Steel fabricators with a cutting table often still mark out plate by hand, or send it out to be profiled. They need a CNC gantry that runs on a track beside the table and cuts with plasma and with oxy-fuel: plasma for thin plate, flame for thick. The operator works from the front left corner and needs the controls within reach during a cut.

The hall is dusty, with slag and sparks on everything near the plate. Cut parts tip up and catch the plasma torch, which must survive that. One stop button must end motion, gas and arc, and nothing may restart by itself. Mains, oxygen, propane and air arrive past the middle of the right-hand track.

The maker is a steel fabricator with a small machine shop. Its mill takes work up to 1,500 mm long, its phosphating bath 2,100 mm.

| Need | Target or limit |
|---|---|
| Cut area, each torch | 2,500 x 6,300 mm |
| Top of plate above floor | 520 to 600 mm; raised torches at least 40 mm clear |
| Positioning speed, both ways | 12 m/min |
| Path error | 0.5 mm over any 1,000 mm |
| Customer's foundation | two steel faces flush with the floor, 350 mm wide, 10,000 mm long, 3,550 mm between centres |
| Free width of bay | 5,000 mm, centred on the table |
| Heaviest single lift | 1,000 kg |
| Gantry warmer or colder than floor | up to 10 K |
| Current and gas connections | at least 800 mm apart |
| Supply | 3 x 400 V with neutral |
| Volume | 60 a year |
| Selling price, without installation | 38,000 euros |

---

**What the gantry has to carry and resist**

I estimate the travelling part at 720 kg, or 1.8 kN a wheel on four wheels. I allow 3.5 kN for the worst wheel. Reaching 12 m/min in 0.2 s is 1 m/s², so 720 N plus friction. The hard case is a jam: one side blocked while the other drives on.

**1. A track that slag can't ruin**

Ground profile guides 8 m long would need a machined bed and would collect slag, and the price rules them out. I use 24 kg/m rail with a machined 50 mm head, and plain steel wheels, 124 mm across and 60 wide. Brass scrapers clean the head.

Pedestals stand every 1,000 mm. With I about 4.9 million mm⁴, the rail sags 3,530 x 1,000³ / (48 x 210,000 x 4.9 million) = 0.07 mm under the worst wheel. At 2,000 mm it would be eight times that. Each pedestal has four M12 jack screws for height, and side screws that push the rail straight.

**2. One side guides, the other lets the beam grow**

Flanged wheels need play, and play lets a wide gantry skew. Instead, pairs of 35 mm rollers flank the left rail's head, 1,116 mm apart along the truck, with eccentrics to take up the play. On the right the rollers are set 0.7 mm clear, as far as the pinion there can follow. At 10 K between beam and floor the beam grows 3,550 x 0.000012 x 10 = 0.43 mm, which leaves 0.27 mm for error in the rails' spacing. At 0.5 mm clear only 0.07 mm would be left.

**3. Driving both ends without backlash**

One motor with a cross shaft would wind up over 3.5 m. Each truck gets its own 750 W servo, 32:1 gearbox and 24-tooth, module 2 pinion. Each side homes on its own switch, which squares the beam.

- Thrust a side: 2.39 N m x 32 x 0.95 / 0.024 m = 3.0 kN.
- Motor speed at 200 mm/s: 2,550 rpm of 3,000.
- Inertia at each motor: 360 kg x (24 mm / 32)² = 2.0 kg cm². At 16:1 it would be four times that.

A fixed pinion would bind or rattle as the beam grows. Mine rides on a slide and is sprung into the rack with 1,290 N, against the 1,100 N with which the teeth push back at rated thrust. It can follow the rack by 0.7 mm each way.

**4. A beam that is also the cable duct**

Torches hang in front and cabinets behind, so the beam is twisted as well as bent. An open section twists too easily. A 180 mm square tube with 8 mm wall has I about 26 million mm⁴. An 80 kg carriage at mid-span bends it 785 x 3,550³ / (48 x 210,000 x 26 million) = 0.13 mm. A 120 x 6 tube would bend about 0.6 mm. A much heavier beam would eat into the 1,000 kg lift.

The mill can't cut a guide shoulder 3,260 mm long. Two strips are therefore welded on and ground, and each guide lies against a row of seven pins. The cross rack has its own row.

**5. Two torches on one carriage**

Two carriages would need another servo, gearbox and set of blocks. One carriage holds both torches, 226 mm apart, and travels 2,800 mm between buffers. That leaves 2,574 mm common to both, or about 2,510 where the limit switches trip. Its 400 W servo gives 1.27 x 25 x 0.95 / 0.024 = 1.26 kN.

Each lifter has a 200 mm stroke on a 12 x 4 ball screw with a 24 V gear motor, cheaper than a servo. It pushes 0.9 x 2π x 0.8 / 0.004 = 1.1 kN, against 180 N for some 18 kg.

The plasma torch sits in a sprung cone that can tip 10 degrees, 24 mm at the tip (137 mm x tan 10°). Two switches see the gap.

**6. Keeping the long chain short of lines**

With a cabinet on the floor, every motor, encoder and valve line would run the whole track. Cabinet, plasma source and gas valves ride on the gantry, so the long chain carries six lines: two power feeds, the work lead and three gases. Skids hold up its upper run beyond the tray. Current enters at one post and gas at the next, 1,000 mm on.

A 600 mm standing platform outside the left drive cover would reach 2,577 mm from the middle, past the bay's 2,500. The console hangs on an arm instead, and the operator walks.

**7. Dust, gas and stopping**

The cabinet's fan blows in through a filter, so dust isn't drawn through the seams. Three regulators feed three brass manifold pipes with solenoid valves, and a fourth valve vents the cutting oxygen. The flame torch's three hoses end in flashback arrestors, and so does the igniter's pilot hose, at the igniter valve. Without one, a flame could run back up that hose to the manifold once air had got into it. The start relay holds itself through the stop button and the amplifiers' alarm contacts.

**Making, at 60 a year**

- No moulds or castings. Frames are S235 plate and sections, laser-cut or sawn, then welded.
- Truck axle holes are reamed in line, and drive seats milled, after welding. A truck is 1,200 mm long and fits the mill.
- Track racks are C45, 1,998 mm long to fit the bath. They butt in pitch, four a side. All racks (the cross one is 2,997 mm) and the beam's strips are too long for the 1,500 mm mill; an outside shop has still to be found.
- Wheels, pinions, axles and bushes are turned from C45. Motor plates and the lifters' plates and sliders are milled aluminium.
- Most covers and enclosures are 1.9 mm sheet, folded and powder coated.
- Bought: rail, guides, bearings, servos, gearboxes, torches, plasma source, CNC, valves, chains.

**Assembly and service**

1. Weld base channels and pedestals to the foundation; set the levelling heads.
2. Screw racks and stops to the rails; lay and clamp the rails.
3. Fit wheels, rollers and drives to the trucks; set them on the rails.
4. Lay the long chain; bolt on the beam with six M12 and two dowels an end; fit guides, rack, stops and cross chain.
5. Add carriage, lifters and torches, then console, gas gear, cabinet and source.
6. Run cables and hoses, square the gantry, set the right rollers' gap and the amplifiers' torque limit, leak-test.

Five covered hand holes reach the cables in the beam. Filter mats change from outside. With the travel screw backed off, drawing up two nuts pulls a pinion out of mesh.

**Check against the brief**

- Cut area: met; about 2,510 mm across for both torches, and 6,850 mm along between buffers.
- Plate height: met. Where the limit switches trip, 2 mm before the buffers, the plasma tip is down to 506 mm and the flame tip to 458. Raised, the lowest part, the flame's sensing ring, is 48 mm above a plate at 600.
- Speed: met on both axes; 12 m/min takes 2,550 and 1,990 rpm of 3,000, and 1 m/s² takes 720 of 6,050 N and 80 of 1,260 N, before friction.
- Path error: to be tested.
- Foundation: met; base channels are 300 mm wide and 9,400 mm long in all, at 3,550 centres.
- Bay width: met; 2,261 mm to the left of the middle, 2,119 to the right.
- Heaviest lift: met on the 720 kg estimate. The whole machine is 2,130 kg.
- Temperature: to be tested. The right rollers' gap allows 0.7 / (3,550 x 0.000012) = 16.4 K on true rails; at 10 K, 0.27 mm is left for error in the rails' spacing. The outer ones pass the rail stops with 2 - 0.7 - 0.7 = 0.6 mm at worst, to be checked on the built track.
- Connections: met, 1,000 mm apart.
- Supply: met; three phases feed the plasma source, one phase and neutral each amplifier.
- Plasma torch knocks: provided for; release force to be tested.
- Controls within reach: missed for an operator who stays at the front left corner, as the console travels 6,850 mm. The buyer has yet to say whether walking will do; otherwise that corner needs a second panel.
- Dust and sparks: not shown. The console's back and the hood of its switch box need gaskets, and the cross guides need covers; none of these is in the model yet.
- Stop: missed. The button ends motion, gas and arc, and nothing restarts by itself, but it works through a single channel with no safety relay, and one welded contact defeats it. It needs a second contact in the button and a two-channel safety relay with monitored contactors, for gas and arc as well as motion. The maker's risk assessment has to say how reliable the stop must be; then the circuit, its wiring and its place in the cabinet have to be worked out.
- Volume: not shown. It takes no special tooling, but the shop hours for 60 a year have to be worked out.
- Price: not costed. Plain wheels on rail, one carriage and DC lifters serve it.

**Weak spots**

- In a jam at rated thrust a guide roller takes 3.03 x 3,550 / 1,116 = 9.6 kN, of its 16 kN static rating. Its 15 mm pin sees 9,640 x 10.5 / 329 = 307 MPa, near the yield of C45. The amplifiers are therefore limited to rated torque: at the servos' peak, twice that, the roller would take 19 kN and the pin would bend. Even at rated torque it has no margin once the nut's preload is added: it needs a stronger steel, such as tempered 42CrMo4, and a full sum.
- Above about 3.5 kN a side the pinion starts to back out against its spring. From about 3.9 kN it lies on its travel screw, 0.7 mm out, and accuracy goes. The torque limit holds the drives to 3.0 kN.
- Holding the torches up safely without current is missed: the lifters have no brake. Friction estimated at 0.2 N m holds a load of 0.11 N m; to be tested. Each gear motor needs a spring-applied brake that grips when the current goes, and the lifter grows taller for it. The brake's size has to be worked out, then a new shape for the height sensor's bracket, 4 mm above the flame lifter, and higher loops for the leads and hoses that bow over the plasma lifter.
- The flame torch has no breakaway holder. Whether it needs one is to be settled with the buyer.

The model that follows has neither the lifter brakes nor the two-channel stop. Both must be in it before the machine is released for building.

design.py (build123d, millimetres) builds the pieces and their assembly, and ends with product, the parts list, where each made piece names the folder of its shop programs. Its other words: bodies: what moves as one, the first standing still; joins: how the copies of a body hold; joints: a tree, each at 0 in the pose drawn; stops: copies that meet at the end of a range; couples: gears, screws, belts and cables; springs: their two ends; cables: drawn only; order: each copy with the way it comes from, and how far; show: about six seconds of the product at work; stands: false if it is held, hung or bolted down; mounted: what a wall, door or bench holds; yearly: how many are made in a year; spec: the ratings, loads, sizes and flows of such a product; drives: what moves each axis; tools: tool points with their payload. Part 1 of 6:

FILE: design.py
"""CNC gantry that cuts plate with a plasma torch and an oxy-fuel torch.

x runs along the beam, y along the rails, z up. The origin is on the floor, under the middle of the beam.
"""

import math
from collections import defaultdict
from contextlib import contextmanager

from build123d import *


# ---------------------------------------------------------------- stock
SHEET, SHEET_R = 1.9, 2  # covers and enclosures: thickness, inner bend radius
PLATE, PLATE_R = 4.76, 5  # decks and bent brackets
T3, T6, T8, T10, T13, T16, T19 = 3.04, 6.35, 7.94, 9.53, 12.7, 15.88, 19.05  # plate; all cut edges are deburred
TRIM = 1.21  # name plates and the button strip
LEAD_IN = 0.5  # chamfer on bores, spigots and shaft ends
PITCH = {3: 0.5, 4: 0.7, 5: 0.8, 6: 1, 8: 1.25, 10: 1.5, 12: 1.75}  # ISO 261 coarse
CLEAR = {3: 3.4, 4: 4.5, 5: 5.5, 6: 6.6, 8: 9, 10: 11, 12: 13.5}  # ISO 273 medium
CORE = {3: 2.5, 4: 3.3, 5: 4.2, 6: 5, 8: 6.8, 10: 8.5, 12: 10.2}  # tap drills
SINK = {5: (9.5, 5.5), 6: (11, 6.5), 8: (14, 9)}  # counterbores for ISO 4762: across, deep
NUT = {4: (7, 3.2), 5: (8, 4.7), 6: (10, 5.2), 8: (13, 6.8), 10: (16, 8.4), 12: (18, 10.8)}  # ISO 4032: across flats, high
WASHER = (13, 24, 2.5)  # ISO 7089, M12
LARGE_WASHER = {5: (5.3, 15, 1), 8: (8.4, 24, 2)}  # ISO 7093
THICK_WASHER = (13, 30, 6)  # DIN 7349
PIN_D, PIN_LENGTH, PIN_PRESS, PIN_SLIP = 6, 16, 5.98, 6.03  # the small dowel, ISO 2338, and its reamed holes
GLANDS = {12: (15, 22, 6.5), 20: (25, 27, 12), 25: (30, 30, 16)}  # thread: across flats, high, bore of the seal
SEAT_STOCK = T16 - T13  # milled off a guide's seat after welding; the step that is left is the guide's datum
CLINCH_HOLE = 5.4  # for a self-clinching nut M4
CABLE_HOLE, GROMMET_ROOM = 50, 60  # a hole with a grommet, and the one in the plate that lies on it

# ---------------------------------------------------------------- track
# The whole 8000 track, for a cut of 6300
GAUGE, RAIL_TOP, RAIL_L, RAIL_START = 3550, 450, 8000, -800
RAIL_MID = RAIL_START + RAIL_L / 2
RAIL_H, RAIL_HEAD, RAIL_HEAD_H, RAIL_WEB, RAIL_FOOT, RAIL_TOE = 107, 50, 22, 11, 92, 10  # 24 kg/m rail, machined
BASE_W, BASE_H, BASE_WALL, BASE_L, BASE_START = 300, 50, 8, 4700, -2080  # two lengths a side, welded to the buyer's foundation beams
PEDESTAL_PITCH = 1000
PEDESTALS = [y - RAIL_L / 2 for y in range(0, RAIL_L + 1, PEDESTAL_PITCH)]
FOOT_W, FOOT_L = 220, 240
COLUMN, COLUMN_WALL, COLUMN_H = 150, 6, 219
CAP_W, CAP_L = 230, 250
JACKS = [(x, y) for x in (-95, 95) for y in (-105, 105)]
RAIL_PAD_L, END_PAD = 80, RAIL_L / 2 - 42
RAIL_PADS = [-END_PAD, *PEDESTALS[1:-1], END_PAD]
COLUMN_Z = BASE_H + T13 - RAIL_TOP  # heights from the rail top
CAP_Z = COLUMN_Z + COLUMN_H
RAIL_PAD_Z = -RAIL_H - T13
ADJUSTER_X, ADJUSTER_W, ADJUSTER_L, ADJUSTER_H, ADJUSTER_SCREW = 86, 25, 68, 20, (22, 9)
CLAMP_IN, CLAMP_OUT, CLAMP_W, CLAMP_TOP, CLAMP_T, CLAMP_TOE, CLAMP_BOLT = 34, 112, 40, 38, 16, 12, 62  # its bolt takes 25 N m
MODULE, PRESSURE_ANGLE, BACKLASH = 2, 20, 0.08
TOOTH = math.pi * MODULE
Y_RACK_TEETH, X_RACK_TEETH, RACK_DEEP, RACK_H = 318, 477, 25, 20
Y_RACKS = [(k - 1.5) * Y_RACK_TEETH * TOOTH for k in range(4)]  # butted, so that the pitch runs on
RACK_LINE = RACK_DEEP - MODULE  # pitch line, from the back
RACK_SCREW_PITCH = 250
Y_RACK_Z, X_RACK_SCREW = -36, 9
RAIL_STOP_Y, RAIL_STOP_SCREWS, RAIL_STOP_LANE = RAIL_L / 2 - 440, (-60, -76), (62, 88)
RAIL_STOP_PLATES = (RAIL_STOP_Y, RAIL_STOP_Y + T19)  # two plates, welded face to face

# ---------------------------------------------------------------- trucks, from the middle of the rail top
TRUCK_W, TRUCK_L, TRUCK_SKIRT, NOSE_TOP, NECK_L, NECK_Z = 186, 1200, 18, 146, 330, 493
TRUCK_IN = TRUCK_W / 2 - T8
NOSE_WINDOW, NOSE_WINDOW_Z = (146, 44), 66
PAD_W, PAD_L = 260, 350
PAD_BOLTS = [(x, y) for x in (-112, 112) for y in (-130, 0, 130)]
PAD_DOWELS, DOWEL, DOWEL_PRESS, DOWEL_SLIP = [(-112, -65), (112, 65)], 10, 9.98, 10.03
WHEELBASE, WHEEL_D, WHEEL_W = 900, 124, 60
WHEEL_SEAT_PRESS = 0.02  # N7: the outer rings turn under load
WHEEL_BEARING, TRACK_ROLLER = (25, 52, 15), (15, 35, 19)  # 6205 and NUTR15: bore, outside, width
SPACER_D, SPACER_L, WHEEL_SHIM_D, AXLE_CAP_D = 32, 54, 35, 64  # shim rings of 0.1 to 2 are picked to fill what the welded truck leaves
AXLE_L, AXLE_PLAY, AXLE_THREAD = TRUCK_W - 2, 0.03, 22
ROLLER_X, ROLLER_Y, ROLLER_Z, ECCENTRIC = (RAIL_HEAD + TRACK_ROLLER[1]) / 2, 558, -21, 1
ROLLER_PLATE_Y, ROLLER_PLATE_Z = 530, 23
BUSH_HEX, BUSH_SPIGOT, BUSH_SPIGOT_L, SHIM, ROLLER_SHIM_D = 27, 20, 17, 1, 21
BUSH_Z, LOCK_BOLT_Z, LOCK_BOLT_L = ROLLER_Z + TRACK_ROLLER[2] + SHIM, ROLLER_PLATE_Z + T19 / 2, 65
PIN_HEAD, PIN_SHANK, PIN_L, PIN_M, PIN_THREAD = (19, 4), 59, 93, 12, 31  # the head, across its flats and high
SCRAPER_W, SCRAPER_SCREWS, SCRAPER_GAP, SCRAPER_SET = 56, (-15, 15), 0.2, 4
COVER_W, COVER_DEEP, COVER_Z, COVER_H, COVER_SPAN = 190, 109, 20, 378, 320
COVER_SCREWS = [(y, z) for y in (-140, 140) for z in (60, 360)]
DRIVE_WINDOW_TOP, DRIVE_RIB_H, DRIVE_RIB_NOTCH = 380, 210, 25
STRIKER_LEG, STRIKER_ARM, STRIKER_H, STRIKER_L, STRIKER_DROP, STRIKER_SWITCH, LIMIT_D = 20, 10, 68, 62, 10, 48, 8
BUFFER, STOP_RISE, SWITCH_GAP = 20, 17, 2
Y_STRIKER, Y_STRIKER_Z = 115, -8
Y_REACH = RAIL_STOP_Y - Y_STRIKER - BUFFER
Y_RANGE = (RAIL_MID - Y_REACH, RAIL_MID + Y_REACH)

# ---------------------------------------------------------------- sprung drives, from the pinion's axis under the motor plate
GUIDE_W, GUIDE_H, GUIDE_PITCH, GUIDE_GRIP = 20, 17.5, 60, 9  # size 20 profile rail
BLOCK_H, BLOCK_W, BLOCK_L = 30, 44, 77.5
BLOCK_HOLES = [(x, y) for x in (-18, 18) for y in (-16, 16)]
GEAR_NOSE_L, GEAR_SHOULDER, END_GAP = 15, 17, 0.5  # from the gearbox's face; the shaft ends short of the washer that clamps the pinion
PINION_TEETH, PINION_FACE, PINION_TOP = 24, 22, T16 - GEAR_SHOULDER
PINION_R = PINION_TEETH * MODULE / 2
# flange sizes of the 80 and 60 planetary gearboxes and AC servos; rated torque in N m
Y_DRIVE = dict(name="Y", frame=80, pilot=60, nose=54, circle=70, screw=6, shaft=22, reach=67, key=(6, 45, 2.8), end_screw=8, end_washer=(9, 28, 3), gear_l=80, adapter=36,
               motor_pilot=70, motor_circle=90, motor_screw=5, motor_shaft=19, motor_reach=35, motor_l=100, hub=40, pinion_l=50.5, ratio=32, torque=2.39)
X_DRIVE = dict(name="X", frame=60, pilot=40, nose=37, circle=52, screw=5, shaft=16, reach=45, key=(5, 25, 2.3), end_screw=6, end_washer=(6.6, 22, 2), gear_l=62, adapter=32,
               motor_pilot=50, motor_circle=70, motor_screw=4, motor_shaft=14, motor_reach=30, motor_l=84, hub=36, pinion_l=35, ratio=25, torque=1.27)
END_THREAD = 19
SERVO_FLANGE, ENCODER_L, PLUG_OUT, GEAR_EFFICIENCY = 8, 28, 16, 0.95
RAPID = 200  # mm a second
PILOT_DEEP, SET_SCREW_Z = 4, -8
MOTOR_PLATE_X, MOTOR_PLATE_W = (-48, 52), 176
SLIDE_L, SLIDE_Y, FLOAT = 140, 66, 0.7  # the slide can follow the rack so far each way; right out, the contact ratio is still 1.4
TIGHT_MESH = round(BACKLASH / (2 * math.tan(math.radians(PRESSURE_ANGLE))), 2)  # the spring closes the backlash by this much travel
SLIDE_SEAT = (-82, 24, 10)  # closed end, width, corner
SLIDE_SEAT_ENDS = [(SLIDE_SEAT[0], s * (SLIDE_Y + (SLIDE_SEAT[1] - GUIDE_W) / 2), 0) for s in (-1, 1)]
SLIDE_SCREWS = [(x, y) for x in (-GUIDE_PITCH, 0, GUIDE_PITCH) for y in (-SLIDE_Y, SLIDE_Y)]
SHELF_Z, SHELF_END, SHELF_W, SHELF_HOLE = T16 + BLOCK_H, 132, 180, (-50, 62, 86)
SHELF_UNDER = SHELF_Z - SEAT_STOCK
ABUTMENT_X, ABUTMENT_T, ABUTMENT_W, ABUTMENT_LOW, ABUTMENT_SCREWS = 110, 20, 70, -6, (-20, 20)
ROD_Z, ROD_IN, ROD_L, TRAVEL_SCREW_Y, TRAVEL_SCREW_L = 8, 16, 110, 24, 90
DRIVE_SPRING = dict(wire=5, outer=25, active_coils=4, free_length=44.5, fitted_length=38)  # 1290 N; at rated thrust the teeth push back with 1100
CROSS_SPRING = dict(wire=4, outer=22, active_coils=5, free_length=45, fitted_length=38)  # 630 N against 460
GUARD_W, GUARD_DEEP, GUARD_X, GUARD_LIP, GUARD_SPAN, GUARD_SCREWS = 90, 62, (-18, 36), 22, 130, [(0, -56), (0, 56)]
Y_DRIVE_AT = (RAIL_WEB / 2 + RACK_LINE + PINION_R, 0, 4)

# ---------------------------------------------------------------- beam, from its middle
BEAM, BEAM_WALL, BEAM_R, BEAM_L, BEAM_Z = 180, 8, 12, 3928, 1083
BEAM_TOP, BEAM_END = BEAM_Z + BEAM / 2, BEAM_L / 2 + T6
PAD_Z = BEAM_Z - BEAM / 2 - T16 - RAIL_TOP
X_GUIDE_L, X_GUIDE_Z, STRIP_T = 3260, 75, 8
STRIP_EDGES, GUIDE_PIN_PITCH, GUIDE_PIN_L = (-20, 15), 8 * GUIDE_PITCH, 12  # the edges from the rail's middle
X_RACK_Y, RACK_PIN_PITCH = -40, 490
X_STOP_X, X_STOP_Y, X_STOP_L, X_STOP_W, X_STOP_H, X_STOP_SCREWS = 1540, -62, 60, 35, 30, (-15, 15)
NAME_H, NAME_L, MODEL_L, NAME_X, NAME_EDGE = 100, 310, 560, 1480, 9
CABINET_PORTS, CHAIN_PORT, RIGHT_PORT = (-1600, -1520, -1440), 300, 1870
HAND_HOLES, HAND_HOLE, HAND_COVER, HAND_CIRCLE = (-1825, -1300, -400, 440, 1720), 90, 130, 112  # in the beam's back
DECK_W, DECK_X, DECK_END = 840, 1520, 800
DECK_Z = BEAM_Z - BEAM / 2 + PLATE
DECK_SLOT, DECK_SLOT_AT, SLOT_R = (130, 70), (1845, 730), 12
DECK_RIB_Y, DECK_RIB_L, DECK_RIB_H = 190, 600, 45
GUSSET_X, GUSSET_FLAT, GUSSET_L = (1120, 1920), 300, 400
TRAY_ARM, TRAY_ARM_WALL, TRAY_ARM_L, TRAY_Z = 40, 5, 320, 1160
POSTS, POST_TOP = (-88, 44), 1510
TRAY_ARMS = (-1720, -620, *POSTS, 600)
TRAY_W, TRAY_H = 116, 25
X_TRAY, X_CHAIN_Y = (-1760, 1190), 218
TRAY_PORT, TRAY_PORT_X = (150, 98), 250
OUTRIGGER, OUTRIGGER_WALL, OUTRIGGER_L, OUTRIGGER_Z = (120, 60), 3, 550, 1027
OUTRIGGER_WEB, OUTRIGGER_WEBS = 50, (-80, 80)

# ---------------------------------------------------------------- drag chains
CHAIN_W, CHAIN_H, CHAIN_IN, CHAIN_PITCH, TONGUE, TONGUE_T, TONGUE_SCREWS = 106, 42, (90, 30), 54, 40, 5, (-30, 30)
X_CHAIN_R, X_CHAIN_LOOP, X_CHAIN_FIXED, X_CHAIN_MOVING = 137.5, -1262, -150, -140  # the moving end from the carriage's middle
Y_CHAIN_R, Y_CHAIN_LOOP, Y_CHAIN_FIXED, Y_CHAIN_MOVING = 100, 268, 3830, 400
Y_CHAIN_X, Y_TRAY_L, Y_TRAYS, Y_TRAY_SCREWS = 2060, 2000, (150, 2150), (50, 1050)
Y_TRAY_Z, TRAY_BRACKET_W = RAIL_TOP + CAP_Z, 160
TRAY_BRACKETS = [RAIL_MID + y for y in PEDESTALS[1:-1]]
SKIDS, SKID_POST_Y, SKID_POST_H, SKID_FLAT, SKID_RAMP = TRAY_BRACKETS[-3:], 20, 194, 60, (35, 20)  # carry the long chain's upper run beyond its tray
SERVICE_Y, GAS_PLATE_Y = SKIDS[:2]  # current comes in at the first post, gas a metre further on
SERVICE_EARTH, PLASMA_INLET, HOSE_HOLE, HOSE_HOLE_Z = (26, 76), 32, 18, SHEET + CHAIN_H / 2
# thread, across, up; then the gland behind it and its lane in the long chain
SERVICES = {"Work socket": (20, -18, 138, 20, 8), "Drive inlet": (20, 24, 138, 20, 37), "Plasma inlet": (PLASMA_INLET, -18, 84, 25, -22)}
GAS_INLET, GAS_INLETS = 16, {"Air inlet": (-32, 50, -38), "Fuel inlet": (0, 125, -7), "Oxygen inlet": (32, 50, 23)}  # across, up, lane
TERMINAL_BOX, TERMINAL_BOX_Z, BOX_WALL = (CHAIN_W, 125, 90), 107.5, 4  # wide, high, deep

# ---------------------------------------------------------------- carriage, from the middle of its back at the beam's height
CARRIAGE_X, CARRIAGE_Y = -788, -(BEAM / 2 + STRIP_T + BLOCK_H)
CARRIAGE_W, CARRIAGE_LOW, CARRIAGE_TOP, CARRIAGE_BLOCK_X = 376, -136, 429, 135
X_DRIVE_AT = (0, X_RACK_Y + RACK_LINE + PINION_R - CARRIAGE_Y, 128)
CARRIAGE_SHELF_W, CARRIAGE_RIB, X_STRIKER = 300, 200, 120
CARRIAGE_SHELF_Z = X_DRIVE_AT[2] + SHELF_Z
X_REACH = X_STOP_X - X_STRIKER - BUFFER
X_RANGE = (-X_REACH - CARRIAGE_X, X_REACH - CARRIAGE_X)
HOOD_W, HOOD_SPAN, HOOD_Y, HOOD_H = 220, 264, (90, 215), 215
HOOD_SCREWS = [(x, y) for x in (-124, 124) for y in (110, 190)]
CHAIN_BRACKET_W, CHAIN_BRACKET_FOOT, CHAIN_BRACKET_SCREWS = 44, 42, (-11, 11)
FORK_BOLT, FORK_STEM, FORK_R, FORK_RIM, FORK_CENTRE, FORK_TIP = 404, 35, 74, 18, 150, 25
SENSOR_BOX, SENSOR_AT, SENSOR_LEG, SENSOR_FEET, SENSOR_SCREWS = (55, 113, 35), (152, 514), 18, (395, 418), (-40, 40)
JUNCTION, JUNCTION_Z, JUNCTION_SCREWS = (240, 110, 55), 305, [(x, z) for x in (-128, 128) for z in (-35, 35)]
# a gland on its top for each cable: thread, across, out from the carriage plate
JUNCTION_GLANDS = {"left limit": (12, -100, 35), "plasma lifter": (12, -78, 14), "crash 1": (12, 0, 14), "crash 2": (12, 26, 14), "height": (12, 52, 14), "flame lifter": (12, 78, 14),
                   "igniter 1": (12, 13, 35), "igniter 2": (12, 39, 35), "right limit": (12, 65, 35), "multi-core": (20, 102, 30)}

# ---------------------------------------------------------------- lifters, from the casing's lower rear edge, y toward the torch
LIFTER_X, LIFTER_Z, LIFTER_W, LIFTER_DEEP, LIFTER_H = 113, -119, 124, 124, 500
BACK_W, BACK_T, BACK_Z, BACK_H, DECK_DEEP = 120, 10, 2, 494, 110
STROKE, LIFT_LEFT = 200, 15
LIFTER_FOOT_T, HEAD_T, MOTOR_MOUNT_T, MOTOR_MOUNT_Z, MOTOR_MOUNT = 15, 22, 10, 371, (60, 80)
SLIDER_X, SLIDER_DEEP, SLIDER_H, SLIDER_SINK = (-50, 56), 65, 50, 30
FOOT_TOP = BACK_Z + LIFTER_FOOT_T
HEAD_Z = FOOT_TOP + 2 * BUFFER + SLIDER_H + STROKE
SLIDER_Z = HEAD_Z - BUFFER - SLIDER_H / 2 - LIFT_LEFT
Z_GUIDE_X, Z_GUIDE_L, Z_GUIDE_Z = 34, 284, (FOOT_TOP + HEAD_Z) / 2
SCREW_AT, RAM_AT, BUFFER_AT, LIMIT_AT, LEAD_HOLE_AT, GLAND_AT = (-30, 62), (0, 80), (-2, 47), (42, 82), (42, 112), (-36, 100)
SCREW_D, SCREW_LEAD, NUT_D, NUT_FLANGE = 12, 4, 24, 10  # ball screw 12 x 4
NUT_HOLES = [(16 * math.cos(math.radians(a)), 16 * math.sin(math.radians(a))) for a in (45, 135, 225, 315)]
THRUST_BEARING, TAIL_BEARING = (10, 26, 8), (8, 22, 7)  # 6000 and 608
THRUST_Z = HEAD_Z + HEAD_T - 2 * THRUST_BEARING[2]
JOURNAL_L, JOURNAL_THREAD, DRIVE_END_L, COUPLING_Z, COUPLING_L, COUPLING_SCREWS = 30, 15, 13, 343, 26, (6, 21)
BEARING_CAP_SCREWS, LIMIT_SCREWS, LIMIT_W, LIMIT_H = (-20, 20), (-10, 10), 18, 14  # the switch trips 2 before the buffer, and stays clear when that is squeezed
GEAR_MOTOR_BOSS, GEAR_MOTOR_CIRCLE, GEAR_MOTOR_TORQUE, GEAR_MOTOR_RPM = 25, 32, 0.8, 420
RAM_D, RAM_PLAY, RAM_L, RAM_SPIGOT, RAM_SPIGOT_L, RAM_THREAD, RAM_BUSH = 30, 0.3, 302, 16, 30, 20, 34  # the guide block leads the ram; the bush only steadies and wipes it
RAM_FLAT, RAM_FLAT_Z = 6.5, 3  # from the axis, and above the shoulder
RAM_END_FLAT = 13  # from the axis, in line with the upper flat
LIFTER_BOLTS = [(-47, 46), (-47, 348), (47, 348), (47, 470)]
SHELF_SCREWS, MOUNT_SCREWS, CASING_SCREWS = (-40, 0, 40), (-50, -12), (70, 420)

# ---------------------------------------------------------------- torches, from the torch's axis under its arm
ARM_REACH, ARM_W, ARM_T, ARM_SCREWS = 190, 56, T19, (-19, 19)
ARM_DOWELS = (-19, 19)
SOCKET_D, SOCKET_NECK, SOCKET_H, SOCKET_DEEP, SOCKET_SCREWS = 72, 52, 114, 56, (72, 100)
ARM_Z = SLIDER_Z - SLIDER_H / 2 - RAM_L + SOCKET_DEEP - SOCKET_H - ARM_T
RING_D, RING_BORE, RING_CONE = 127, 60, 4
SEAT_D, SEAT_H, SEAT_FLANGE, SEAT_FLANGE_T, SEAT_BORE, SEAT_CIRCLE, SEAT_SCREWS = 84, 56, 120, 7, 44, 51, (22, 44)
SEAT_SPRINGS = [(SEAT_CIRCLE * math.cos(math.radians(a)), SEAT_CIRCLE * math.sin(math.radians(a))) for a in (90, 210, 330)]
SEAT_SWITCHES = [(-SEAT_CIRCLE, 0), (SEAT_CIRCLE, 0)]
SEAT_SPRING = dict(wire=1.5, outer=14, active_coils=8, free_length=49, fitted_length=38)
SEAT_HOLE, SEAT_FLUTE, SEAT_SCREW_L, SEAT_SHANK = 11, 34, 75, 7  # room for the seat to tip 10 degrees on its screws
SLEEVE_COLLAR, CRASH_SWITCH_L, TORCH_SCREW_L = (52, 4), 40, 25
BARREL_PLAY, TORCH_LOAD = 0.05, 10  # what a lifter carries, kg
PLASMA_D, PLASMA_TIP, PLASMA_TOP = 35, -118, 210  # machine torch barrels 35 and 32
FLAME_D, FLAME_TIP, FLAME_TOP = 32, -166, 262
FLAME_HEAD, FLAME_THREADS = 46, ((16, 1.5), (12, 1.25), (12, 1.25))  # ISO 3253: fuel, left-handed; preheat oxygen; cutting oxygen
FLAME_INLETS = [(16 * math.cos(math.radians(a)), 16 * math.sin(math.radians(a))) for a in (-30, -150, 90)]
HOSE, PILOT_HOSE, FERRULE_L = 13, 8, 20  # outside diameters; the bores are 6.3 and 4
BARBS = {HOSE: (7, 5), PILOT_HOSE: (5, 3)}  # outside, bore
TORCH_CLAMP, TORCH_CLAMP_R, TORCH_CLAMP_SCREWS, PINCH_AT, SLIT = (66, 50, 44), 3, [(-24, -15), (-24, 15)], (24, 16), 2
KNOB_D, KNOB_T, KNOB_NECK, KNOB_THREAD_L = 50, 12, (16, 10), 45
PROBE_X, IGNITER_X, IGNITER_D, IGNITER_BAR_Z, IGNITER_BAR_T = -50, 84, 12, -43, T16

# ---------------------------------------------------------------- console, gas gear, cabinet, plasma source
ARM_TUBE, ARM_WALL, ARM_ROOT_X, ARM_FLANGE, ARM_BOLT = 70, 3, -1818, 135, 52
POST_X, POST_Y = -2120, -385
POST_PLATE, POST_BOLTS = (160, -78, 40), [(x, y) for x in (-60, 60) for y in (-60, 15)]
CONSOLE_AT, CONSOLE = (-2079, -610, 1205), (364, 260, 478)  # middle of the lower front edge; wide, deep, high
LIP = 24
CNC, CNC_Z, CNC_CUT_OUT, SCREEN, SCREEN_Y, SCREEN_GASKET = (298, 396, 12), 269, (272, 366), (212, 159), 78, 1.5
CNC_SCREWS = [(x, y) for x in (-142.5, 142.5) for y in (-170, 170)]
CNC_LABEL, CNC_LABEL_Y = (142, 10), (-24, 179)
BUTTON_Z, STOP_BUTTON_X, BUTTONS_X, BUTTON_HOLE, BUTTON_STRIP = 37, -120, (-70, -20, 80), 22.3, (356, 54)  # IEC 60947-5-1, 22 mm
TOP_BOX_AT, TOP_BOX, TOP_BOX_LEAN, TOP_BOX_LIP = (-36, 65), (246, 180, 75), 25, 22
TOP_BOX_FEET, TOP_BOX_SCREWS, TOP_BOX_PORT = [(x, y) for x in (-100, 100) for y in (50, 150)], (-90, 90), (-70, 100)
TOGGLES, TOGGLE_UP = [(-32, 0), (0, 11), (32, 0), (0, -11)], 45
LIFTER_BOARD, LIFTER_BOARD_AT, RELAY_BOARD, BOARD_T, BOARD_EDGE, STANDOFF = (110, 70), (25, 110), (170, 100), 1.6, 5, 10
RELAY_BOARD_PROPS = [(5.5, 30), (5.5, -45)]  # posts beside the long sockets
RELAY_SOCKETS = dict(supply=(-68, 43), contactor=(-49, 43), fan=(-30.5, 43), cnc=(8, 42), source=(56, 43), limits=(-60, -43), valves=(-20, -43), carriage=(36, -43), commands=(78, 0))
LIFTER_SOCKETS = dict(power=(-48, 13), cnc=(-48, -13), toggles=(-30, -29), limits=(46, 0))
RELAY_SOCKET_PITCH, TOGGLE_SOCKET_PITCH, SOCKET_HIGH = 26, 13, 9
GAS_AT, GAS_W, GAS_H, GAS_SIDE = (-1750, -30), 360, 510, (35, 65)
GAS_SCREWS = [(x, y) for x in (-150, 150) for y in (17, 52)]
GAS_ROWS, REGULATOR_X, GAUGE_X, REGULATOR_NECK, GAUGE_CASE, GAUGE_CIRCLE = (99, 254, 409), -72, 86, 30, 63, 76
POST_FACE = BEAM / 2 + TRAY_ARM_L - TRAY_ARM
PIPE_D, PIPE_BORE, PIPE_X, PIPE_PORTS, PIPE_ROWS, PIPE_THREAD = 22, 8, (-178, 62), (-52, 8), (1484, 1427, 1370), 14
PORT, PORT_STUB, PORT_STAND, PORT_DEEP = 10, 9, 2, 13  # taper stubs M10 x 1 to DIN 158 seal in the thread, their shoulders clear of the pipe
PIPE_CLAMP_L, PIPE_CLAMP_T, VALVE_L = 146, 20, 44
CABINET_AT, CABINET = (-1521, 500, DECK_Z), (815, 300, 580)
CABINET_FEET = [(x, y) for x in (-360, 360) for y in (60, 240)]
PANEL, PANEL_T, PANEL_Z, BOSS_D, BOSS_L = (740, 430), PLATE, 345, 30, 20
PANEL_BOSSES = [(x, y) for x in (-350, 350) for y in (-195, 195)]
AMPLIFIERS, AMPLIFIER_Y, AMPLIFIER, AMPLIFIER_SCREWS = (-280, -190, -100), 95, (60, 170, 160), (-93, 93)
SUPPLY_AT, SUPPLY_SCREWS, SUPPLY_EAR = (110, 135), [(x, y) for x in (-116, 116) for y in (-12, 12)], 2
RELAY_BOARD_AT, DIN_AT, DIN_L, DIN_SCREWS = (60, -20), (255, -110), 190, (-88, 88)
DIN_UNITS = {"Drive breaker": (53, (54, 85, 74)), "Control breaker": (16, (18, 85, 74)), "Contactor": (-17, (45, 77, 86)), "Terminals": (-61, (40, 50, 46))}
EARTH_AT, FRAME_EARTH, EARTH_WASHER, EARTH_LUG = (120, -160), (-200, 150), (5.3, 10, 0.6), 0.8
FAN_AT, FAN_SCREW, FAN_GUARD, MAIN_SWITCH_AT = (170, 440), 52.5, 2, (170, 160)
FAN_HOLE, FILTER, FILTER_FLOOR, OUTLET_AT = 115, (150, 22), 2, (-230, 440)  # the fan blows in, so that no dust is drawn through the seams
SILL_H, SILL_SCREWS, GASKET_T, GASKET_SHUT = 16, (-200, 0, 200), 3, 2
SOURCE_AT, SOURCE = (1558, 430, DECK_Z), (580, 300, 598)
SOURCE_FEET = [(x, y) for x in (-220, 220) for y in (-110, 110)]

X, Y, Z, NX, NY, NZ = (1, 0, 0), (0, 1, 0), (0, 0, 1), (-1, 0, 0), (0, -1, 0), (0, 0, -1)
LOW = (Align.CENTER, Align.CENTER, Align.MIN)
CUT = Mode.SUBTRACT


# ================================================================ features
def on(origin=(0, 0, 0), z=Z, x=None):
    """A place, by its origin and the ways its z and x point."""
    return Plane(origin, x or (Y if abs(z[0]) > 0.9 else X), z).location


def at_z(points, z):
    return [(x, y, z) for x, y in points]


def round_of(d, count=4, start=45):
    turns = [math.radians(start + 360 * k / count) for k in range(count)]
    return [(d / 2 * math.cos(a), d / 2 * math.sin(a)) for a in turns]


def corners_of(size, edge):
    return [(i * (size[0] / 2 - edge), j * (size[1] / 2 - edge)) for i in (-1, 1) for j in (-1, 1)]


def row(length, pitch):
    """Hole places along a rail or rack."""
    count = int((length - 14) // pitch) + 1
    return [(k - (count - 1) / 2) * pitch for k in range(count)]


def box(x0, x1, y0, y1, z0, z1, mode=Mode.ADD):
    with Locations(((x0 + x1) / 2, (y0 + y1) / 2, (z0 + z1) / 2)):
        Box(abs(x1 - x0), abs(y1 - y0), abs(z1 - z0), mode=mode)


def pegs(d, starts, length, way=Z, mode=Mode.ADD):
    with Locations(*[on(p, way) for p in starts]):
        Cylinder(d / 2, length, align=LOW, mode=mode)


def holes(d, mouths, depth, way=NZ):
    pegs(d, mouths, depth, way, CUT)


def tapped(m, mouths, depth, way=NZ):
    """Blind threads, drilled three pitches deeper."""
    holes(CORE[m], mouths, depth + 3 * PITCH[m], way)
    holes(m, mouths, depth, way)


def counterbored(m, mouths, depth, way=NZ, sink=None):
    holes(CLEAR[m], mouths, depth, way)
    holes(SINK[m][0], mouths, sink or SINK[m][1], way)


def seat(d, mouth, depth, way=NZ, lead=LEAD_IN):
    """A bore with its lead-in."""
    holes(d, [mouth], depth, way)
    with Locations(on(mouth, way)):
        Cone(d / 2 + lead, d / 2, lead, align=LOW, mode=CUT)


def outline(points, plane=Plane.XY):
    """A closed sketch through points; a third number rounds that corner."""
    with BuildSketch() as sketch:
        with BuildLine():
            Polyline(*[p[:2] for p in points], close=True)
        make_face()
        for p in points:
            if len(p) > 2:
                fillet(sketch.vertices().sort_by_distance((*p[:2], 0))[0], p[2])
    return plane * sketch.sketch


def turned(points):
    """A body of revolution about z, from its half section as (diameter, z)."""
    revolve(outline([(d / 2, z) for d, z in points], Plane.XZ), Axis.Z)


def hexagon(flats, z, height, at=(0, 0), mode=Mode.ADD):
    with BuildSketch(Plane.XY.offset(z)) as sketch:
        with Locations(at):
            RegularPolygon(flats / 2, 6, major_radius=False)
    extrude(sketch.sketch, height, mode=mode)


def folded(path, plane, start, end, t=SHEET, r=SHEET_R):
    """Bent sheet from start to end along the plane's normal: path is one skin, the metal lies to its left."""
    points = [Vector(*p) for p in path]
    ways = [(b - a).normalized() for a, b in zip(points, points[1:])]
    lefts = [Vector(-w.Y, w.X) for w in ways]
    near, far = [path[0]], [tuple(points[0] + lefts[0] * t)[:2]]
    for k in range(1, len(ways)):
        turns_left = ways[k - 1].cross(ways[k]).Z > 0
        across = points[k] + (lefts[k - 1] + lefts[k]) * (t / (1 + lefts[k - 1].dot(lefts[k])))
        near.append((*path[k], r + t if turns_left else r))
        far.append((across.X, across.Y, r if turns_left else r + t))
    near.append(path[-1])
    far.append(tuple(points[-1] + lefts[-1] * t)[:2])
    extrude(outline(near + far[::-1], plane.offset(start)), end - start, dir=plane.z_dir)


def flat(size, thickness, corner=5, centre=(0, 0)):
    with BuildSketch() as sketch:
        with Locations(centre):
            RectangleRounded(*size, corner) if corner else Rectangle(*size)
    extrude(sketch.sketch, thickness)


def hose_end(root, way, hose=HOSE):
    """A barbed tail, inside the ferrule that is crimped on the hose."""
    barb, bore = BARBS[hose]
    pegs(hose + 2, [root], FERRULE_L, way)
    holes(hose, [tuple(Vector(root) + Vector(way) * 2)], FERRULE_L, way)
    pegs(barb, [root], FERRULE_L, way)
    holes(bore, [root], FERRULE_L, way)


def tube(size, wall, corner, start, end):
    """Hollow section along x."""
    with BuildSketch(Plane.YZ.offset(start)) as sketch:
        RectangleRounded(*size, corner)
        RectangleRounded(size[0] - 2 * wall, size[1] - 2 * wall, corner - wall, mode=CUT)
    extrude(sketch.sketch, end - start)


def channel(width, height, wall, length):
    """Channel along x, its back on z = 0."""
    box(0, length, -width / 2, width / 2, 0, height)
    box(0, length, wall - width / 2, width / 2 - wall, wall, height, CUT)


# ================================================================ track
def make_base_channel():
    with BuildPart() as part:
        channel(BASE_W, BASE_H, BASE_WALL, BASE_L)
    return part.part


def make_pedestal_foot():
    with BuildPart() as part:
        flat((FOOT_W, FOOT_L), T13)
    return part.part


def make_column_half():
    with BuildPart() as part:
        channel(COLUMN, COLUMN / 2, COLUMN_WALL, COLUMN_H)
    return part.part


def make_cap_plate():
    with BuildPart() as part:
        flat((CAP_W, CAP_L), T13)
        holes(CLEAR[12], at_z(JACKS, T13), T13)
        holes(CLEAR[12], [(0, 0, T13)], T13)  # vents the column
    return part.part


def make_levelling_plate():
    with BuildPart() as part:
        flat((CAP_W, CAP_L), T13)
        holes(12, at_z(JACKS, T13), T13)
    return part.part


def make_rail_pad():
    with BuildPart() as part:
        flat((CAP_W, RAIL_PAD_L), T13)
        holes(12, [(s * CLAMP_BOLT, 0, T13) for s in (-1, 1)], T13)
    return part.part


def make_adjuster_block():
    """Its screw pushes the rail's foot sideways; the clamp's heel stands on it."""
    with BuildPart() as part:
        box(0, ADJUSTER_W, -ADJUSTER_L / 2, ADJUSTER_L / 2, 0, ADJUSTER_H)
        holes(8, [(0, *ADJUSTER_SCREW)], ADJUSTER_W, X)
    return part.part


def make_rail_clamp():
    with BuildPart() as part:
        under = CLAMP_TOP - CLAMP_T
        extrude(outline([(CLAMP_IN, RAIL_TOE), (CLAMP_IN + CLAMP_TOE, RAIL_TOE), (CLAMP_IN + CLAMP_TOE, under), (CLAMP_OUT - CLAMP_TOE, under), (CLAMP_OUT - CLAMP_TOE, ADJUSTER_H),
                         (CLAMP_OUT, ADJUSTER_H), (CLAMP_OUT, CLAMP_TOP), (CLAMP_IN, CLAMP_TOP)], Plane.XZ), CLAMP_W / 2, both=True)
        holes(CLEAR[12], [(CLAMP_BOLT, 0, CLAMP_TOP)], CLAMP_T)
    return part.part


Y_RACK_SCREWS, X_RACK_SCREWS = (row(teeth * TOOTH, RACK_SCREW_PITCH) for teeth in (Y_RACK_TEETH, X_RACK_TEETH))


def rack_bar(count):
    """A rack along x, teeth toward +y, with half a gap at each end so that lengths butt."""
    slope = math.tan(math.radians(PRESSURE_ANGLE))
    root, end = RACK_LINE - 1.25 * MODULE, count * TOOTH / 2
    tip, foot = TOOTH / 4 - MODULE * slope, TOOTH / 4 + 1.25 * MODULE * slope
    middles = [(k + 0.5) * TOOTH - end for k in range(count)]
    teeth = [p for x in middles for p in ((x - foot, root), (x - tip, RACK_DEEP), (x + tip, RACK_DEEP), (x + foot, root))]
    extrude(outline([(end, 0), (-end, 0), (-end, root), *teeth, (end, root)]), RACK_H, dir=Z)


def make_y_rack():
    with BuildPart() as part:
        rack_bar(Y_RACK_TEETH)
        tapped(8, [(x, 0, RACK_H / 2) for x in Y_RACK_SCREWS], 12, Y)
    return part.part


def make_x_rack():
    with BuildPart() as part:
        rack_bar(X_RACK_TEETH)
        holes(CLEAR[6], [(x, X_RACK_SCREW, RACK_H) for x in X_RACK_SCREWS], RACK_H)
    return part.part


def make_rail_stop():
    """Half of an end stop: reaches out under the rack, and up outside the side rollers."""
    (inner, outer), web = RAIL_STOP_LANE, RAIL_WEB / 2
    upper, lower, top = RAIL_STOP_SCREWS[0] + 9, RAIL_STOP_SCREWS[1] - 9, Y_STRIKER_Z + STOP_RISE
    with BuildPart() as part:
        extrude(outline([(web, lower), (outer, lower, 20), (outer, top), (inner, top), (inner, upper, 10), (web, upper)]), T19, dir=Z)
        tapped(8, [(web, z, T19 / 2) for z in RAIL_STOP_SCREWS], 12, X)
    return part.part


def make_tray_bracket():
    with BuildPart() as part:
        middle = Y_CHAIN_X - GAUGE / 2
        box(COLUMN / 2, middle + TRAY_W / 2, -TRAY_BRACKET_W / 2, TRAY_BRACKET_W / 2, 0, T6)
        holes(5, [(middle, 0, T6)], T6)
    return part.part


def tray(span, screws):
    """A chain tray along x."""
    folded([(-TRAY_W / 2, TRAY_H), (-TRAY_W / 2, 0), (TRAY_W / 2, 0), (TRAY_W / 2, TRAY_H)], Plane.YZ, *span)
    holes(CLEAR[5], at_z(screws, SHEET), SHEET)


def tongue_screws(end):
    return [(end + TONGUE / 2, y) for y in TONGUE_SCREWS]


def make_y_tray():
    with BuildPart() as part:
        tray((0, Y_TRAY_L), tongue_screws(Y_CHAIN_FIXED - Y_TRAYS[1]) + [(x, 0) for x in Y_TRAY_SCREWS])
    return part.part


def make_left_tray():
    with BuildPart() as part:
        tray((X_TRAY[0], POSTS[0] - 8), tongue_screws(X_CHAIN_FIXED) + [(x, 0) for x in TRAY_ARMS[:2]])
    return part.part


def make_right_tray():
    with BuildPart() as part:
        tray((POSTS[0] - 7, X_TRAY[1]), [(x, 0) for x in TRAY_ARMS[2:]])
        with BuildSketch():  # cables come up here
            with Locations((TRAY_PORT_X, 0)):
                RectangleRounded(*TRAY_PORT, SLOT_R)
        extrude(amount=SHEET, mode=CUT)
    return part.part


def skid_post():
    box(0, T8, -CHAIN_W / 2, CHAIN_W / 2, 0, SKID_POST_H)


def make_skid_post():
    with BuildPart() as part:
        skid_post()
    return part.part


TERMINAL_BOX_SCREWS = corners_of(TERMINAL_BOX, 8)


def make_service_plate():
    """The first skid's post, where mains and work lead reach the machine; the hoses pass unbroken under their box."""
    with BuildPart() as part:
        skid_post()
        for d, y, z, _, _ in SERVICES.values():
            holes(d + 0.5 if d == PLASMA_INLET else d, [(0, y, z)], T8, X)
        holes(5, [(0, *SERVICE_EARTH)], T8, X)
        holes(CLEAR[5], [(0, y, TERMINAL_BOX_Z + z) for y, z in TERMINAL_BOX_SCREWS], T8, X)
        holes(HOSE_HOLE, [(0, lane, HOSE_HOLE_Z) for _, _, lane in GAS_INLETS.values()], T8, X)
    return part.part


def make_gas_plate():
    """The second skid's post, where oxygen, fuel and air reach the machine."""
    with BuildPart() as part:
        skid_post()
        holes(GAS_INLET, [(0, y, z) for y, z, _ in GAS_INLETS.values()], T8, X)
    return part.part


def make_chain_skid():
    (run, drop), half = SKID_RAMP, SKID_FLAT / 2
    with BuildPart() as part:
        folded([(-half - run, -drop), (-half, 0), (half, 0), (half + run, -drop)], Plane.XZ, -CHAIN_W / 2, CHAIN_W / 2, PLATE, PLATE_R)
    return part.part


# ================================================================ trucks
NECK_TOP = PAD_Z - T10


def truck_side():
    half = [(TRUCK_L / 2, TRUCK_SKIRT), (TRUCK_L / 2, NOSE_TOP, PLATE_R + PLATE), (NECK_L / 2, NECK_Z, PLATE_R), (NECK_L / 2, NECK_TOP)]
    extrude(outline(half + [(-p[0], *p[1:]) for p in half[::-1]]), T8, dir=Z)
    holes(WHEEL_BEARING[0], [(s * WHEELBASE / 2, WHEEL_D / 2, T8) for s in (-1, 1)], T8)


def make_truck_inner_side():
    with BuildPart() as part:
        truck_side()
        holes(CLEAR[8], [(s * ROLLER_Y, LOCK_BOLT_Z, T8) for s in (-1, 1)], T8)
    return part.part


def make_truck_outer_side():
    with BuildPart() as part:
        truck_side()
        half = SHELF_W / 2
        extrude(outline([(-half, 0), (half, 0), (half, DRIVE_WINDOW_TOP, 20), (-half, DRIVE_WINDOW_TOP, 20)]), T8, dir=Z, mode=CUT)
        holes(5, at_z(COVER_SCREWS, T8), T8)
    return part.part


def make_truck_nose():
    """Nose, slope and neck in one bent plate."""
    with BuildPart() as part:
        folded([(TRUCK_L / 2, TRUCK_SKIRT), (TRUCK_L / 2, NOSE_TOP), (NECK_L / 2, NECK_Z), (NECK_L / 2, NECK_TOP)], Plane.YZ, -TRUCK_IN, TRUCK_IN, PLATE, PLATE_R)
        with BuildSketch(Plane.XZ.offset(-TRUCK_L / 2)):
            with Locations((0, NOSE_WINDOW_Z)):
                RectangleRounded(*NOSE_WINDOW, 6)
        extrude(amount=PLATE, mode=CUT)
    return part.part


def make_truck_flange():
    with BuildPart() as part:
        flat((PAD_W, PAD_L), T10)
        holes(CLEAR[12], at_z(PAD_BOLTS, T10), T10)
        holes(DOWEL_PRESS, at_z(PAD_DOWELS, T10), T10)
        holes(GROMMET_ROOM, [(0, 0, T10)], T10)
    return part.part


def make_roller_plate():
    with BuildPart() as part:
        box(-TRUCK_IN, TRUCK_IN, ROLLER_PLATE_Y, TRUCK_L / 2 - PLATE, 0, T19)
        holes(BUSH_SPIGOT, [(s * ROLLER_X, ROLLER_Y, T19) for s in (-1, 1)], T19)
        tapped(5, [(x, ROLLER_PLATE_Y, T19 / 2) for x in SCRAPER_SCREWS], 10, Y)
        for s in (-1, 1):  # for the bolt that locks an eccentric
            holes(8, [(s * TRUCK_IN, ROLLER_Y, T19 / 2)], TRUCK_IN - ROLLER_X, (-s, 0, 0))
    return part.part


SHELF_BOLTS = [(ABUTMENT_X + ABUTMENT_T / 2, y, T13) for y in ABUTMENT_SCREWS]


def drive_shelf(start, width):
    """A shelf that carries a sprung drive; z = 0 is the seat of its two guides, which lie against the seats' inner walls."""
    (x0, x1, across), (closed, wide, corner) = SHELF_HOLE, SLIDE_SEAT
    box(start, SHELF_END, -width / 2, width / 2, -SEAT_STOCK, T13)
    with BuildSketch(Plane.XY.offset(T13)) as window:
        with Locations(((x0 + x1) / 2, 0)):
            RectangleRounded(x1 - x0, across, 6)
    extrude(window.sketch, -T16, mode=CUT)
    for s in (-1, 1):
        near, far = s * (SLIDE_Y - GUIDE_W / 2), s * (SLIDE_Y - GUIDE_W / 2 + wide)
        extrude(outline([(closed, near, corner), (SHELF_END, near), (SHELF_END, far), (closed, far, corner)]), SEAT_STOCK, dir=NZ, mode=CUT)
    holes(5, at_z(SLIDE_SCREWS, T13), T16)
    holes(CLEAR[8], SHELF_BOLTS, T16)


def make_drive_shelf():
    with BuildPart() as part:
        drive_shelf(-TRUCK_IN - Y_DRIVE_AT[0], SHELF_W)
    return part.part


def make_drive_rib():
    """Boxes in a shelf's edge between the truck's two sides; its notch clears the striker."""
    notch = DRIVE_RIB_NOTCH
    with BuildPart() as part:
        extrude(outline([(-TRUCK_IN, 0), (TRUCK_IN - notch, 0), (TRUCK_IN, notch), (TRUCK_IN, DRIVE_RIB_H), (-TRUCK_IN, DRIVE_RIB_H)]), PLATE, dir=Z)
    return part.part


def make_striker():
    """Carries a buffer, and the limit switch that passes over the stop before the buffer meets it."""
    with BuildPart() as part:
        under = STRIKER_H - STRIKER_ARM
        extrude(outline([(-STRIKER_LEG, -STRIKER_DROP), (0, -STRIKER_DROP), (0, under, 10), (STRIKER_L, under), (STRIKER_L, STRIKER_H), (-STRIKER_LEG, STRIKER_H)], Plane.XZ), T19 / 2, both=True)
        holes(6, [(0, 0, 0)], STRIKER_LEG, NX)
        holes(LIMIT_D, [(STRIKER_SWITCH, 0, STRIKER_H)], STRIKER_ARM)
    return part.part


def make_wheel():
    _, bore, width = WHEEL_BEARING
    bore -= WHEEL_SEAT_PRESS
    with BuildPart() as part:
        half = [(bore - 6, WHEEL_W / 2 - width), (bore, WHEEL_W / 2 - width), (bore, WHEEL_W / 2 - 1), (bore + 2, WHEEL_W / 2), (WHEEL_D - 4, WHEEL_W / 2), (WHEEL_D, WHEEL_W / 2 - 2)]
        turned(half + [(d, -z) for d, z in half[::-1]])
    return part.part


def make_axle():
    d = WHEEL_BEARING[0] - AXLE_PLAY
    with BuildPart() as part:
        turned([(0, 0), (d - 2, 0), (d, 1), (d, AXLE_L - 1), (d - 2, AXLE_L), (0, AXLE_L)])
        tapped(10, [(0, 0, 0)], AXLE_THREAD, Z)
        tapped(10, [(0, 0, AXLE_L)], AXLE_THREAD)
    return part.part


def spacer(length):
    bore, c = WHEEL_BEARING[0] + 0.2, LEAD_IN
    turned([(bore + 2 * c, 0), (SPACER_D, 0), (SPACER_D, length), (bore + 2 * c, length), (bore, length - c), (bore, c)])


def make_wheel_spacer():
    with BuildPart() as part:
        spacer(SPACER_L)
    return part.part


def make_bearing_spacer():
    with BuildPart() as part:
        spacer(WHEEL_W - 2 * WHEEL_BEARING[2])
    return part.part


def make_axle_cap():
    with BuildPart() as part:
        Cylinder(AXLE_CAP_D / 2, T6, align=LOW)
        holes(CLEAR[10], [(0, 0, T6)], T6)
    return part.part


def make_roller_pin():
    """Its nut clamps the roller's inner ring, the shim and the bush under the roller plate, while a spanner holds its head."""
    d, (flats, high) = TRACK_ROLLER[0] - AXLE_PLAY, PIN_HEAD
    with BuildPart() as part:
        hexagon(flats, -high, high)
        turned([(0, 0), (d, 0), (d, PIN_SHANK - 1.5), (PIN_M, PIN_SHANK), (PIN_M, PIN_L - 1), (PIN_M - 2, PIN_L), (0, PIN_L)])
    return part.part


def roller_bush(offset):
    collar, d = ROLLER_PLATE_Z - BUSH_Z, BUSH_SPIGOT - 0.04
    hexagon(BUSH_HEX, 0, collar)
    turned([(0, collar), (d, collar), (d, collar + BUSH_SPIGOT_L - LEAD_IN), (d - 2 * LEAD_IN, collar + BUSH_SPIGOT_L), (0, collar + BUSH_SPIGOT_L)])
    holes(TRACK_ROLLER[0], [(0, offset, 0)], collar + BUSH_SPIGOT_L, Z)


def make_roller_bush():
    with BuildPart() as part:
        roller_bush(0)
    return part.part


def make_eccentric_bush():
    """Turned with a spanner until its roller meets the rail, then locked by a bolt from the side."""
    with BuildPart() as part:
        roller_bush(ECCENTRIC)
    return part.part


def make_scraper():
    """Wipes slag off the rail; brass, so that it wears and the rail doesn't. Its slots set the gap."""
    with BuildPart() as part:
        box(-SCRAPER_W / 2, SCRAPER_W / 2, SCRAPER_GAP, ROLLER_PLATE_Z + T19, 0, T3)
        with BuildSketch():
            with Locations(*[(x, ROLLER_PLATE_Z + T19 / 2) for x in SCRAPER_SCREWS]):
                SlotCenterToCenter(SCRAPER_SET, CLEAR[5], rotation=90)
        extrude(amount=T3, mode=CUT)
    return part.part


def flapped_cover(width, deep, height, span=None):
    """A U along z with its web at y = deep, closed at the top by a flap; span gives it feet."""
    w, bend = width / 2, SHEET + SHEET_R
    path = [(w, 0), (w, deep), (-w, deep), (-w, 0)]
    folded([(span / 2, SHEET), (w, SHEET), *path[1:3], (-w, SHEET), (-span / 2, SHEET)] if span else path, Plane.XY, 0, height - bend)
    folded([(deep, height - bend - 10), (deep, height), (0, height)], Plane.YZ, bend - w, w - bend)
    for s in (-1, 1):
        box(s * w, s * (w - SHEET), bend if span else 0, deep - bend, height - bend, height)


def make_drive_cover():
    with BuildPart() as part:
        flapped_cover(COVER_W, COVER_DEEP, COVER_H, COVER_SPAN)
        holes(CLEAR[5], [(x, 0, z - COVER_Z) for x, z in COVER_SCREWS], SHEET, Y)
    return part.part

# ================================================================ sprung drives
def motor_plate(drive):
    x0, x1 = MOTOR_PLATE_X
    flat((x1 - x0, MOTOR_PLATE_W), T16, centre=((x0 + x1) / 2, 0))
    holes(drive["nose"] + 1, [(0, 0, T16)], T16)
    seat(drive["pilot"], (0, 0, T16), PILOT_DEEP)
    counterbored(drive["screw"], at_z(round_of(drive["circle"]), 0), T16, Z)
    counterbored(5, [(x, y + s * SLIDE_Y, 0) for x, y in BLOCK_HOLES for s in (-1, 1)], T16, Z)
    tapped(8, [(x1, 0, ROD_Z)], ROD_IN + 2, NX)


def make_y_motor_plate():
    with BuildPart() as part:
        motor_plate(Y_DRIVE)
        tapped(4, at_z(GUARD_SCREWS, 0), 10, Z)
    return part.part


def make_pinion_guard():
    """Hangs under the motor plate: y points down, z away from the rail. Its lip reaches under the rack."""
    inner, outer = GUARD_X
    with BuildPart() as part:
        flapped_cover(GUARD_W, GUARD_DEEP, outer - inner, GUARD_SPAN)
        half = GUARD_W / 2 - SHEET - SHEET_R
        box(-half, half, GUARD_DEEP - SHEET, GUARD_DEEP, -GUARD_LIP, 0)
        holes(CLEAR[4], [(y, 0, x - inner) for x, y in GUARD_SCREWS], SHEET, Y)
    return part.part


def make_x_motor_plate():
    with BuildPart() as part:
        motor_plate(X_DRIVE)
    return part.part


def end_recess(drive):
    """How deep the end washer lies in the pinion."""
    return drive["pinion_l"] - (drive["reach"] - GEAR_SHOULDER) - END_GAP


def pinion(drive):
    """Involute teeth from z = 0, hub above; keyway to DIN 6885 toward +x."""
    angle = math.radians(PRESSURE_ANGLE)
    base, root, tip = PINION_R * math.cos(angle), PINION_R - 1.25 * MODULE, PINION_R + MODULE
    involute = lambda a: math.tan(a) - a
    half = lambda r: (TOOTH / 2 - BACKLASH) / (2 * PINION_R) + involute(angle) - involute(math.acos(min(base / r, 1)))
    polar = lambda r, a: (r * math.cos(a), r * math.sin(a))
    step, length, (key, _, key_rise) = 2 * math.pi / PINION_TEETH, drive["pinion_l"], drive["key"]
    with BuildSketch() as wheel:
        with BuildLine():
            for a in (k * step for k in range(PINION_TEETH)):
                for s in (-1, 1):
                    Line(polar(root, a + s * half(base)), polar(base, a + s * half(base)))
                    ThreePointArc(*[polar(r, a + s * half(r)) for r in (base, PINION_R, tip)])
                ThreePointArc(polar(tip, a - half(tip)), polar(tip, a), polar(tip, a + half(tip)))
                ThreePointArc(polar(root, a + half(base)), polar(root, a + step / 2), polar(root, a + step - half(base)))
        make_face()
    extrude(wheel.sketch, PINION_FACE, dir=Z)
    turned([(0, PINION_FACE), (drive["hub"], PINION_FACE), (drive["hub"], length - 1), (drive["hub"] - 2, length), (0, length)])
    seat(drive["shaft"], (0, 0, length), length)
    box(0, drive["shaft"] / 2 + key_rise, -key / 2, key / 2, 0, length, CUT)
    holes(5, [(drive["hub"] / 2, 0, length + SET_SCREW_Z - PINION_TOP)], (drive["hub"] - drive["shaft"]) / 2, NX)
    if end_recess(drive):
        holes(drive["end_washer"][1] + 1, [(0, 0, 0)], end_recess(drive), Z)


def make_y_pinion():
    with BuildPart() as part:
        pinion(Y_DRIVE)
    return part.part


def make_x_pinion():
    with BuildPart() as part:
        pinion(X_DRIVE)
    return part.part


def make_spring_abutment():
    with BuildPart() as part:
        box(0, ABUTMENT_T, -ABUTMENT_W / 2, ABUTMENT_W / 2, ABUTMENT_LOW, SHELF_UNDER)
        holes(CLEAR[8], [(0, 0, ROD_Z)], ABUTMENT_T, X)
        holes(6, [(0, TRAVEL_SCREW_Y, ROD_Z)], ABUTMENT_T, X)
        tapped(8, [(ABUTMENT_T / 2, y, SHELF_UNDER) for y in ABUTMENT_SCREWS], 18)
    return part.part


def coil(spring):
    Cylinder(spring["outer"] / 2, spring["fitted_length"], align=LOW)
    holes(spring["outer"] - 2 * spring["wire"], [(0, 0, 0)], spring["fitted_length"], Z)


def make_drive_spring():
    with BuildPart() as part:
        coil(DRIVE_SPRING)
    return part.part


def make_cross_spring():
    with BuildPart() as part:
        coil(CROSS_SPRING)
    return part.part


# ================================================================ beam
NAME_PLATES = [(-NAME_X, NAME_L), (0, MODEL_L), (NAME_X, NAME_L)]
ARM_BOLTS = [(i * ARM_BOLT, j * ARM_BOLT) for i in (-1, 1) for j in (-1, 1)]
RACK_PINS = [(x, X_RACK_Y - PIN_D / 2) for x in row(X_RACK_TEETH * TOOTH, RACK_PIN_PITCH)]  # the rack is pushed against them, parallel to the guides


def make_beam():
    """Also the duct for the cables between trucks, console, cabinet and chain."""
    h = BEAM / 2
    with BuildPart() as part:
        tube((BEAM, BEAM), BEAM_WALL, BEAM_R, -BEAM_L / 2, BEAM_L / 2)
        holes(6, [(x, X_RACK_Y + X_RACK_SCREW, h) for x in X_RACK_SCREWS], BEAM_WALL)
        holes(6, [(GAS_AT[0] + x, GAS_AT[1] + y, h) for x, y in GAS_SCREWS], BEAM_WALL)
        holes(8, [(s * (X_STOP_X + X_STOP_L / 2) + x, X_STOP_Y, h) for s in (-1, 1) for x in X_STOP_SCREWS], BEAM_WALL)
        holes(4, [(a + x, -h, z) for a, length in NAME_PLATES for x, z in corners_of((length, NAME_H), NAME_EDGE)], BEAM_WALL, Y)
        holes(8, [(ARM_ROOT_X + x, -h, z) for x, z in ARM_BOLTS], BEAM_WALL, Y)
        holes(CABLE_HOLE, [(ARM_ROOT_X, -h, 0)], BEAM_WALL, Y)
        holes(CABLE_HOLE, [(x, h, 0) for x in (*CABINET_PORTS, CHAIN_PORT, RIGHT_PORT)], BEAM_WALL, NY)
        holes(CABLE_HOLE, [(s * GAUGE / 2, 0, -h) for s in (-1, 1)], BEAM_WALL, Z)
        holes(PIN_PRESS, at_z(RACK_PINS, h), BEAM_WALL)
        holes(HAND_HOLE, [(x, h, 0) for x in HAND_HOLES], BEAM_WALL, NY)
        holes(5, [(a + x, h, z) for a in HAND_HOLES for x, z in round_of(HAND_CIRCLE)], BEAM_WALL, NY)
    return part.part


def make_hand_cover():
    """Closes a hole through which the cables are led round into their ports."""
    with BuildPart() as part:
        Cylinder(HAND_COVER / 2, SHEET, align=LOW)
        holes(CLEAR[5], at_z(round_of(HAND_CIRCLE), SHEET), SHEET)
    return part.part


def make_beam_pad():
    with BuildPart() as part:
        flat((PAD_W, PAD_L), T16)
        holes(12, at_z(PAD_BOLTS, T16), T16)
        holes(DOWEL_SLIP, at_z(PAD_DOWELS, T16), T16)
        holes(GROMMET_ROOM, [(0, 0, T16)], T16)
    return part.part


def make_beam_cap():
    with BuildPart() as part:
        flat((BEAM, BEAM), T6, BEAM_R)
    return part.part


GUIDE_PINS = [(x, -(GUIDE_W + PIN_D) / 2) for x in row(X_GUIDE_L, GUIDE_PIN_PITCH)]


def make_guide_strip():
    # the rail lies against a row of pins, since the mill is too short to cut a shoulder
    with BuildPart() as part:
        box(-X_GUIDE_L / 2, X_GUIDE_L / 2, *STRIP_EDGES, 0, STRIP_T)
        holes(5, [(x, 0, STRIP_T) for x in row(X_GUIDE_L, GUIDE_PITCH)], STRIP_T)
        holes(PIN_PRESS, at_z(GUIDE_PINS, STRIP_T), STRIP_T)
    return part.part


def make_beam_stop():
    with BuildPart() as part:
        Box(X_STOP_L, X_STOP_W, X_STOP_H, align=LOW)
        counterbored(8, [(x, 0, X_STOP_H) for x in X_STOP_SCREWS], X_STOP_H)
    return part.part


def name_plate(length):
    flat((length, NAME_H), TRIM, 3)
    holes(CLEAR[4], at_z(corners_of((length, NAME_H), NAME_EDGE), TRIM), TRIM)


def make_name_plate():
    with BuildPart() as part:
        name_plate(NAME_L)
    return part.part


def make_model_plate():
    with BuildPart() as part:
        name_plate(MODEL_L)
    return part.part
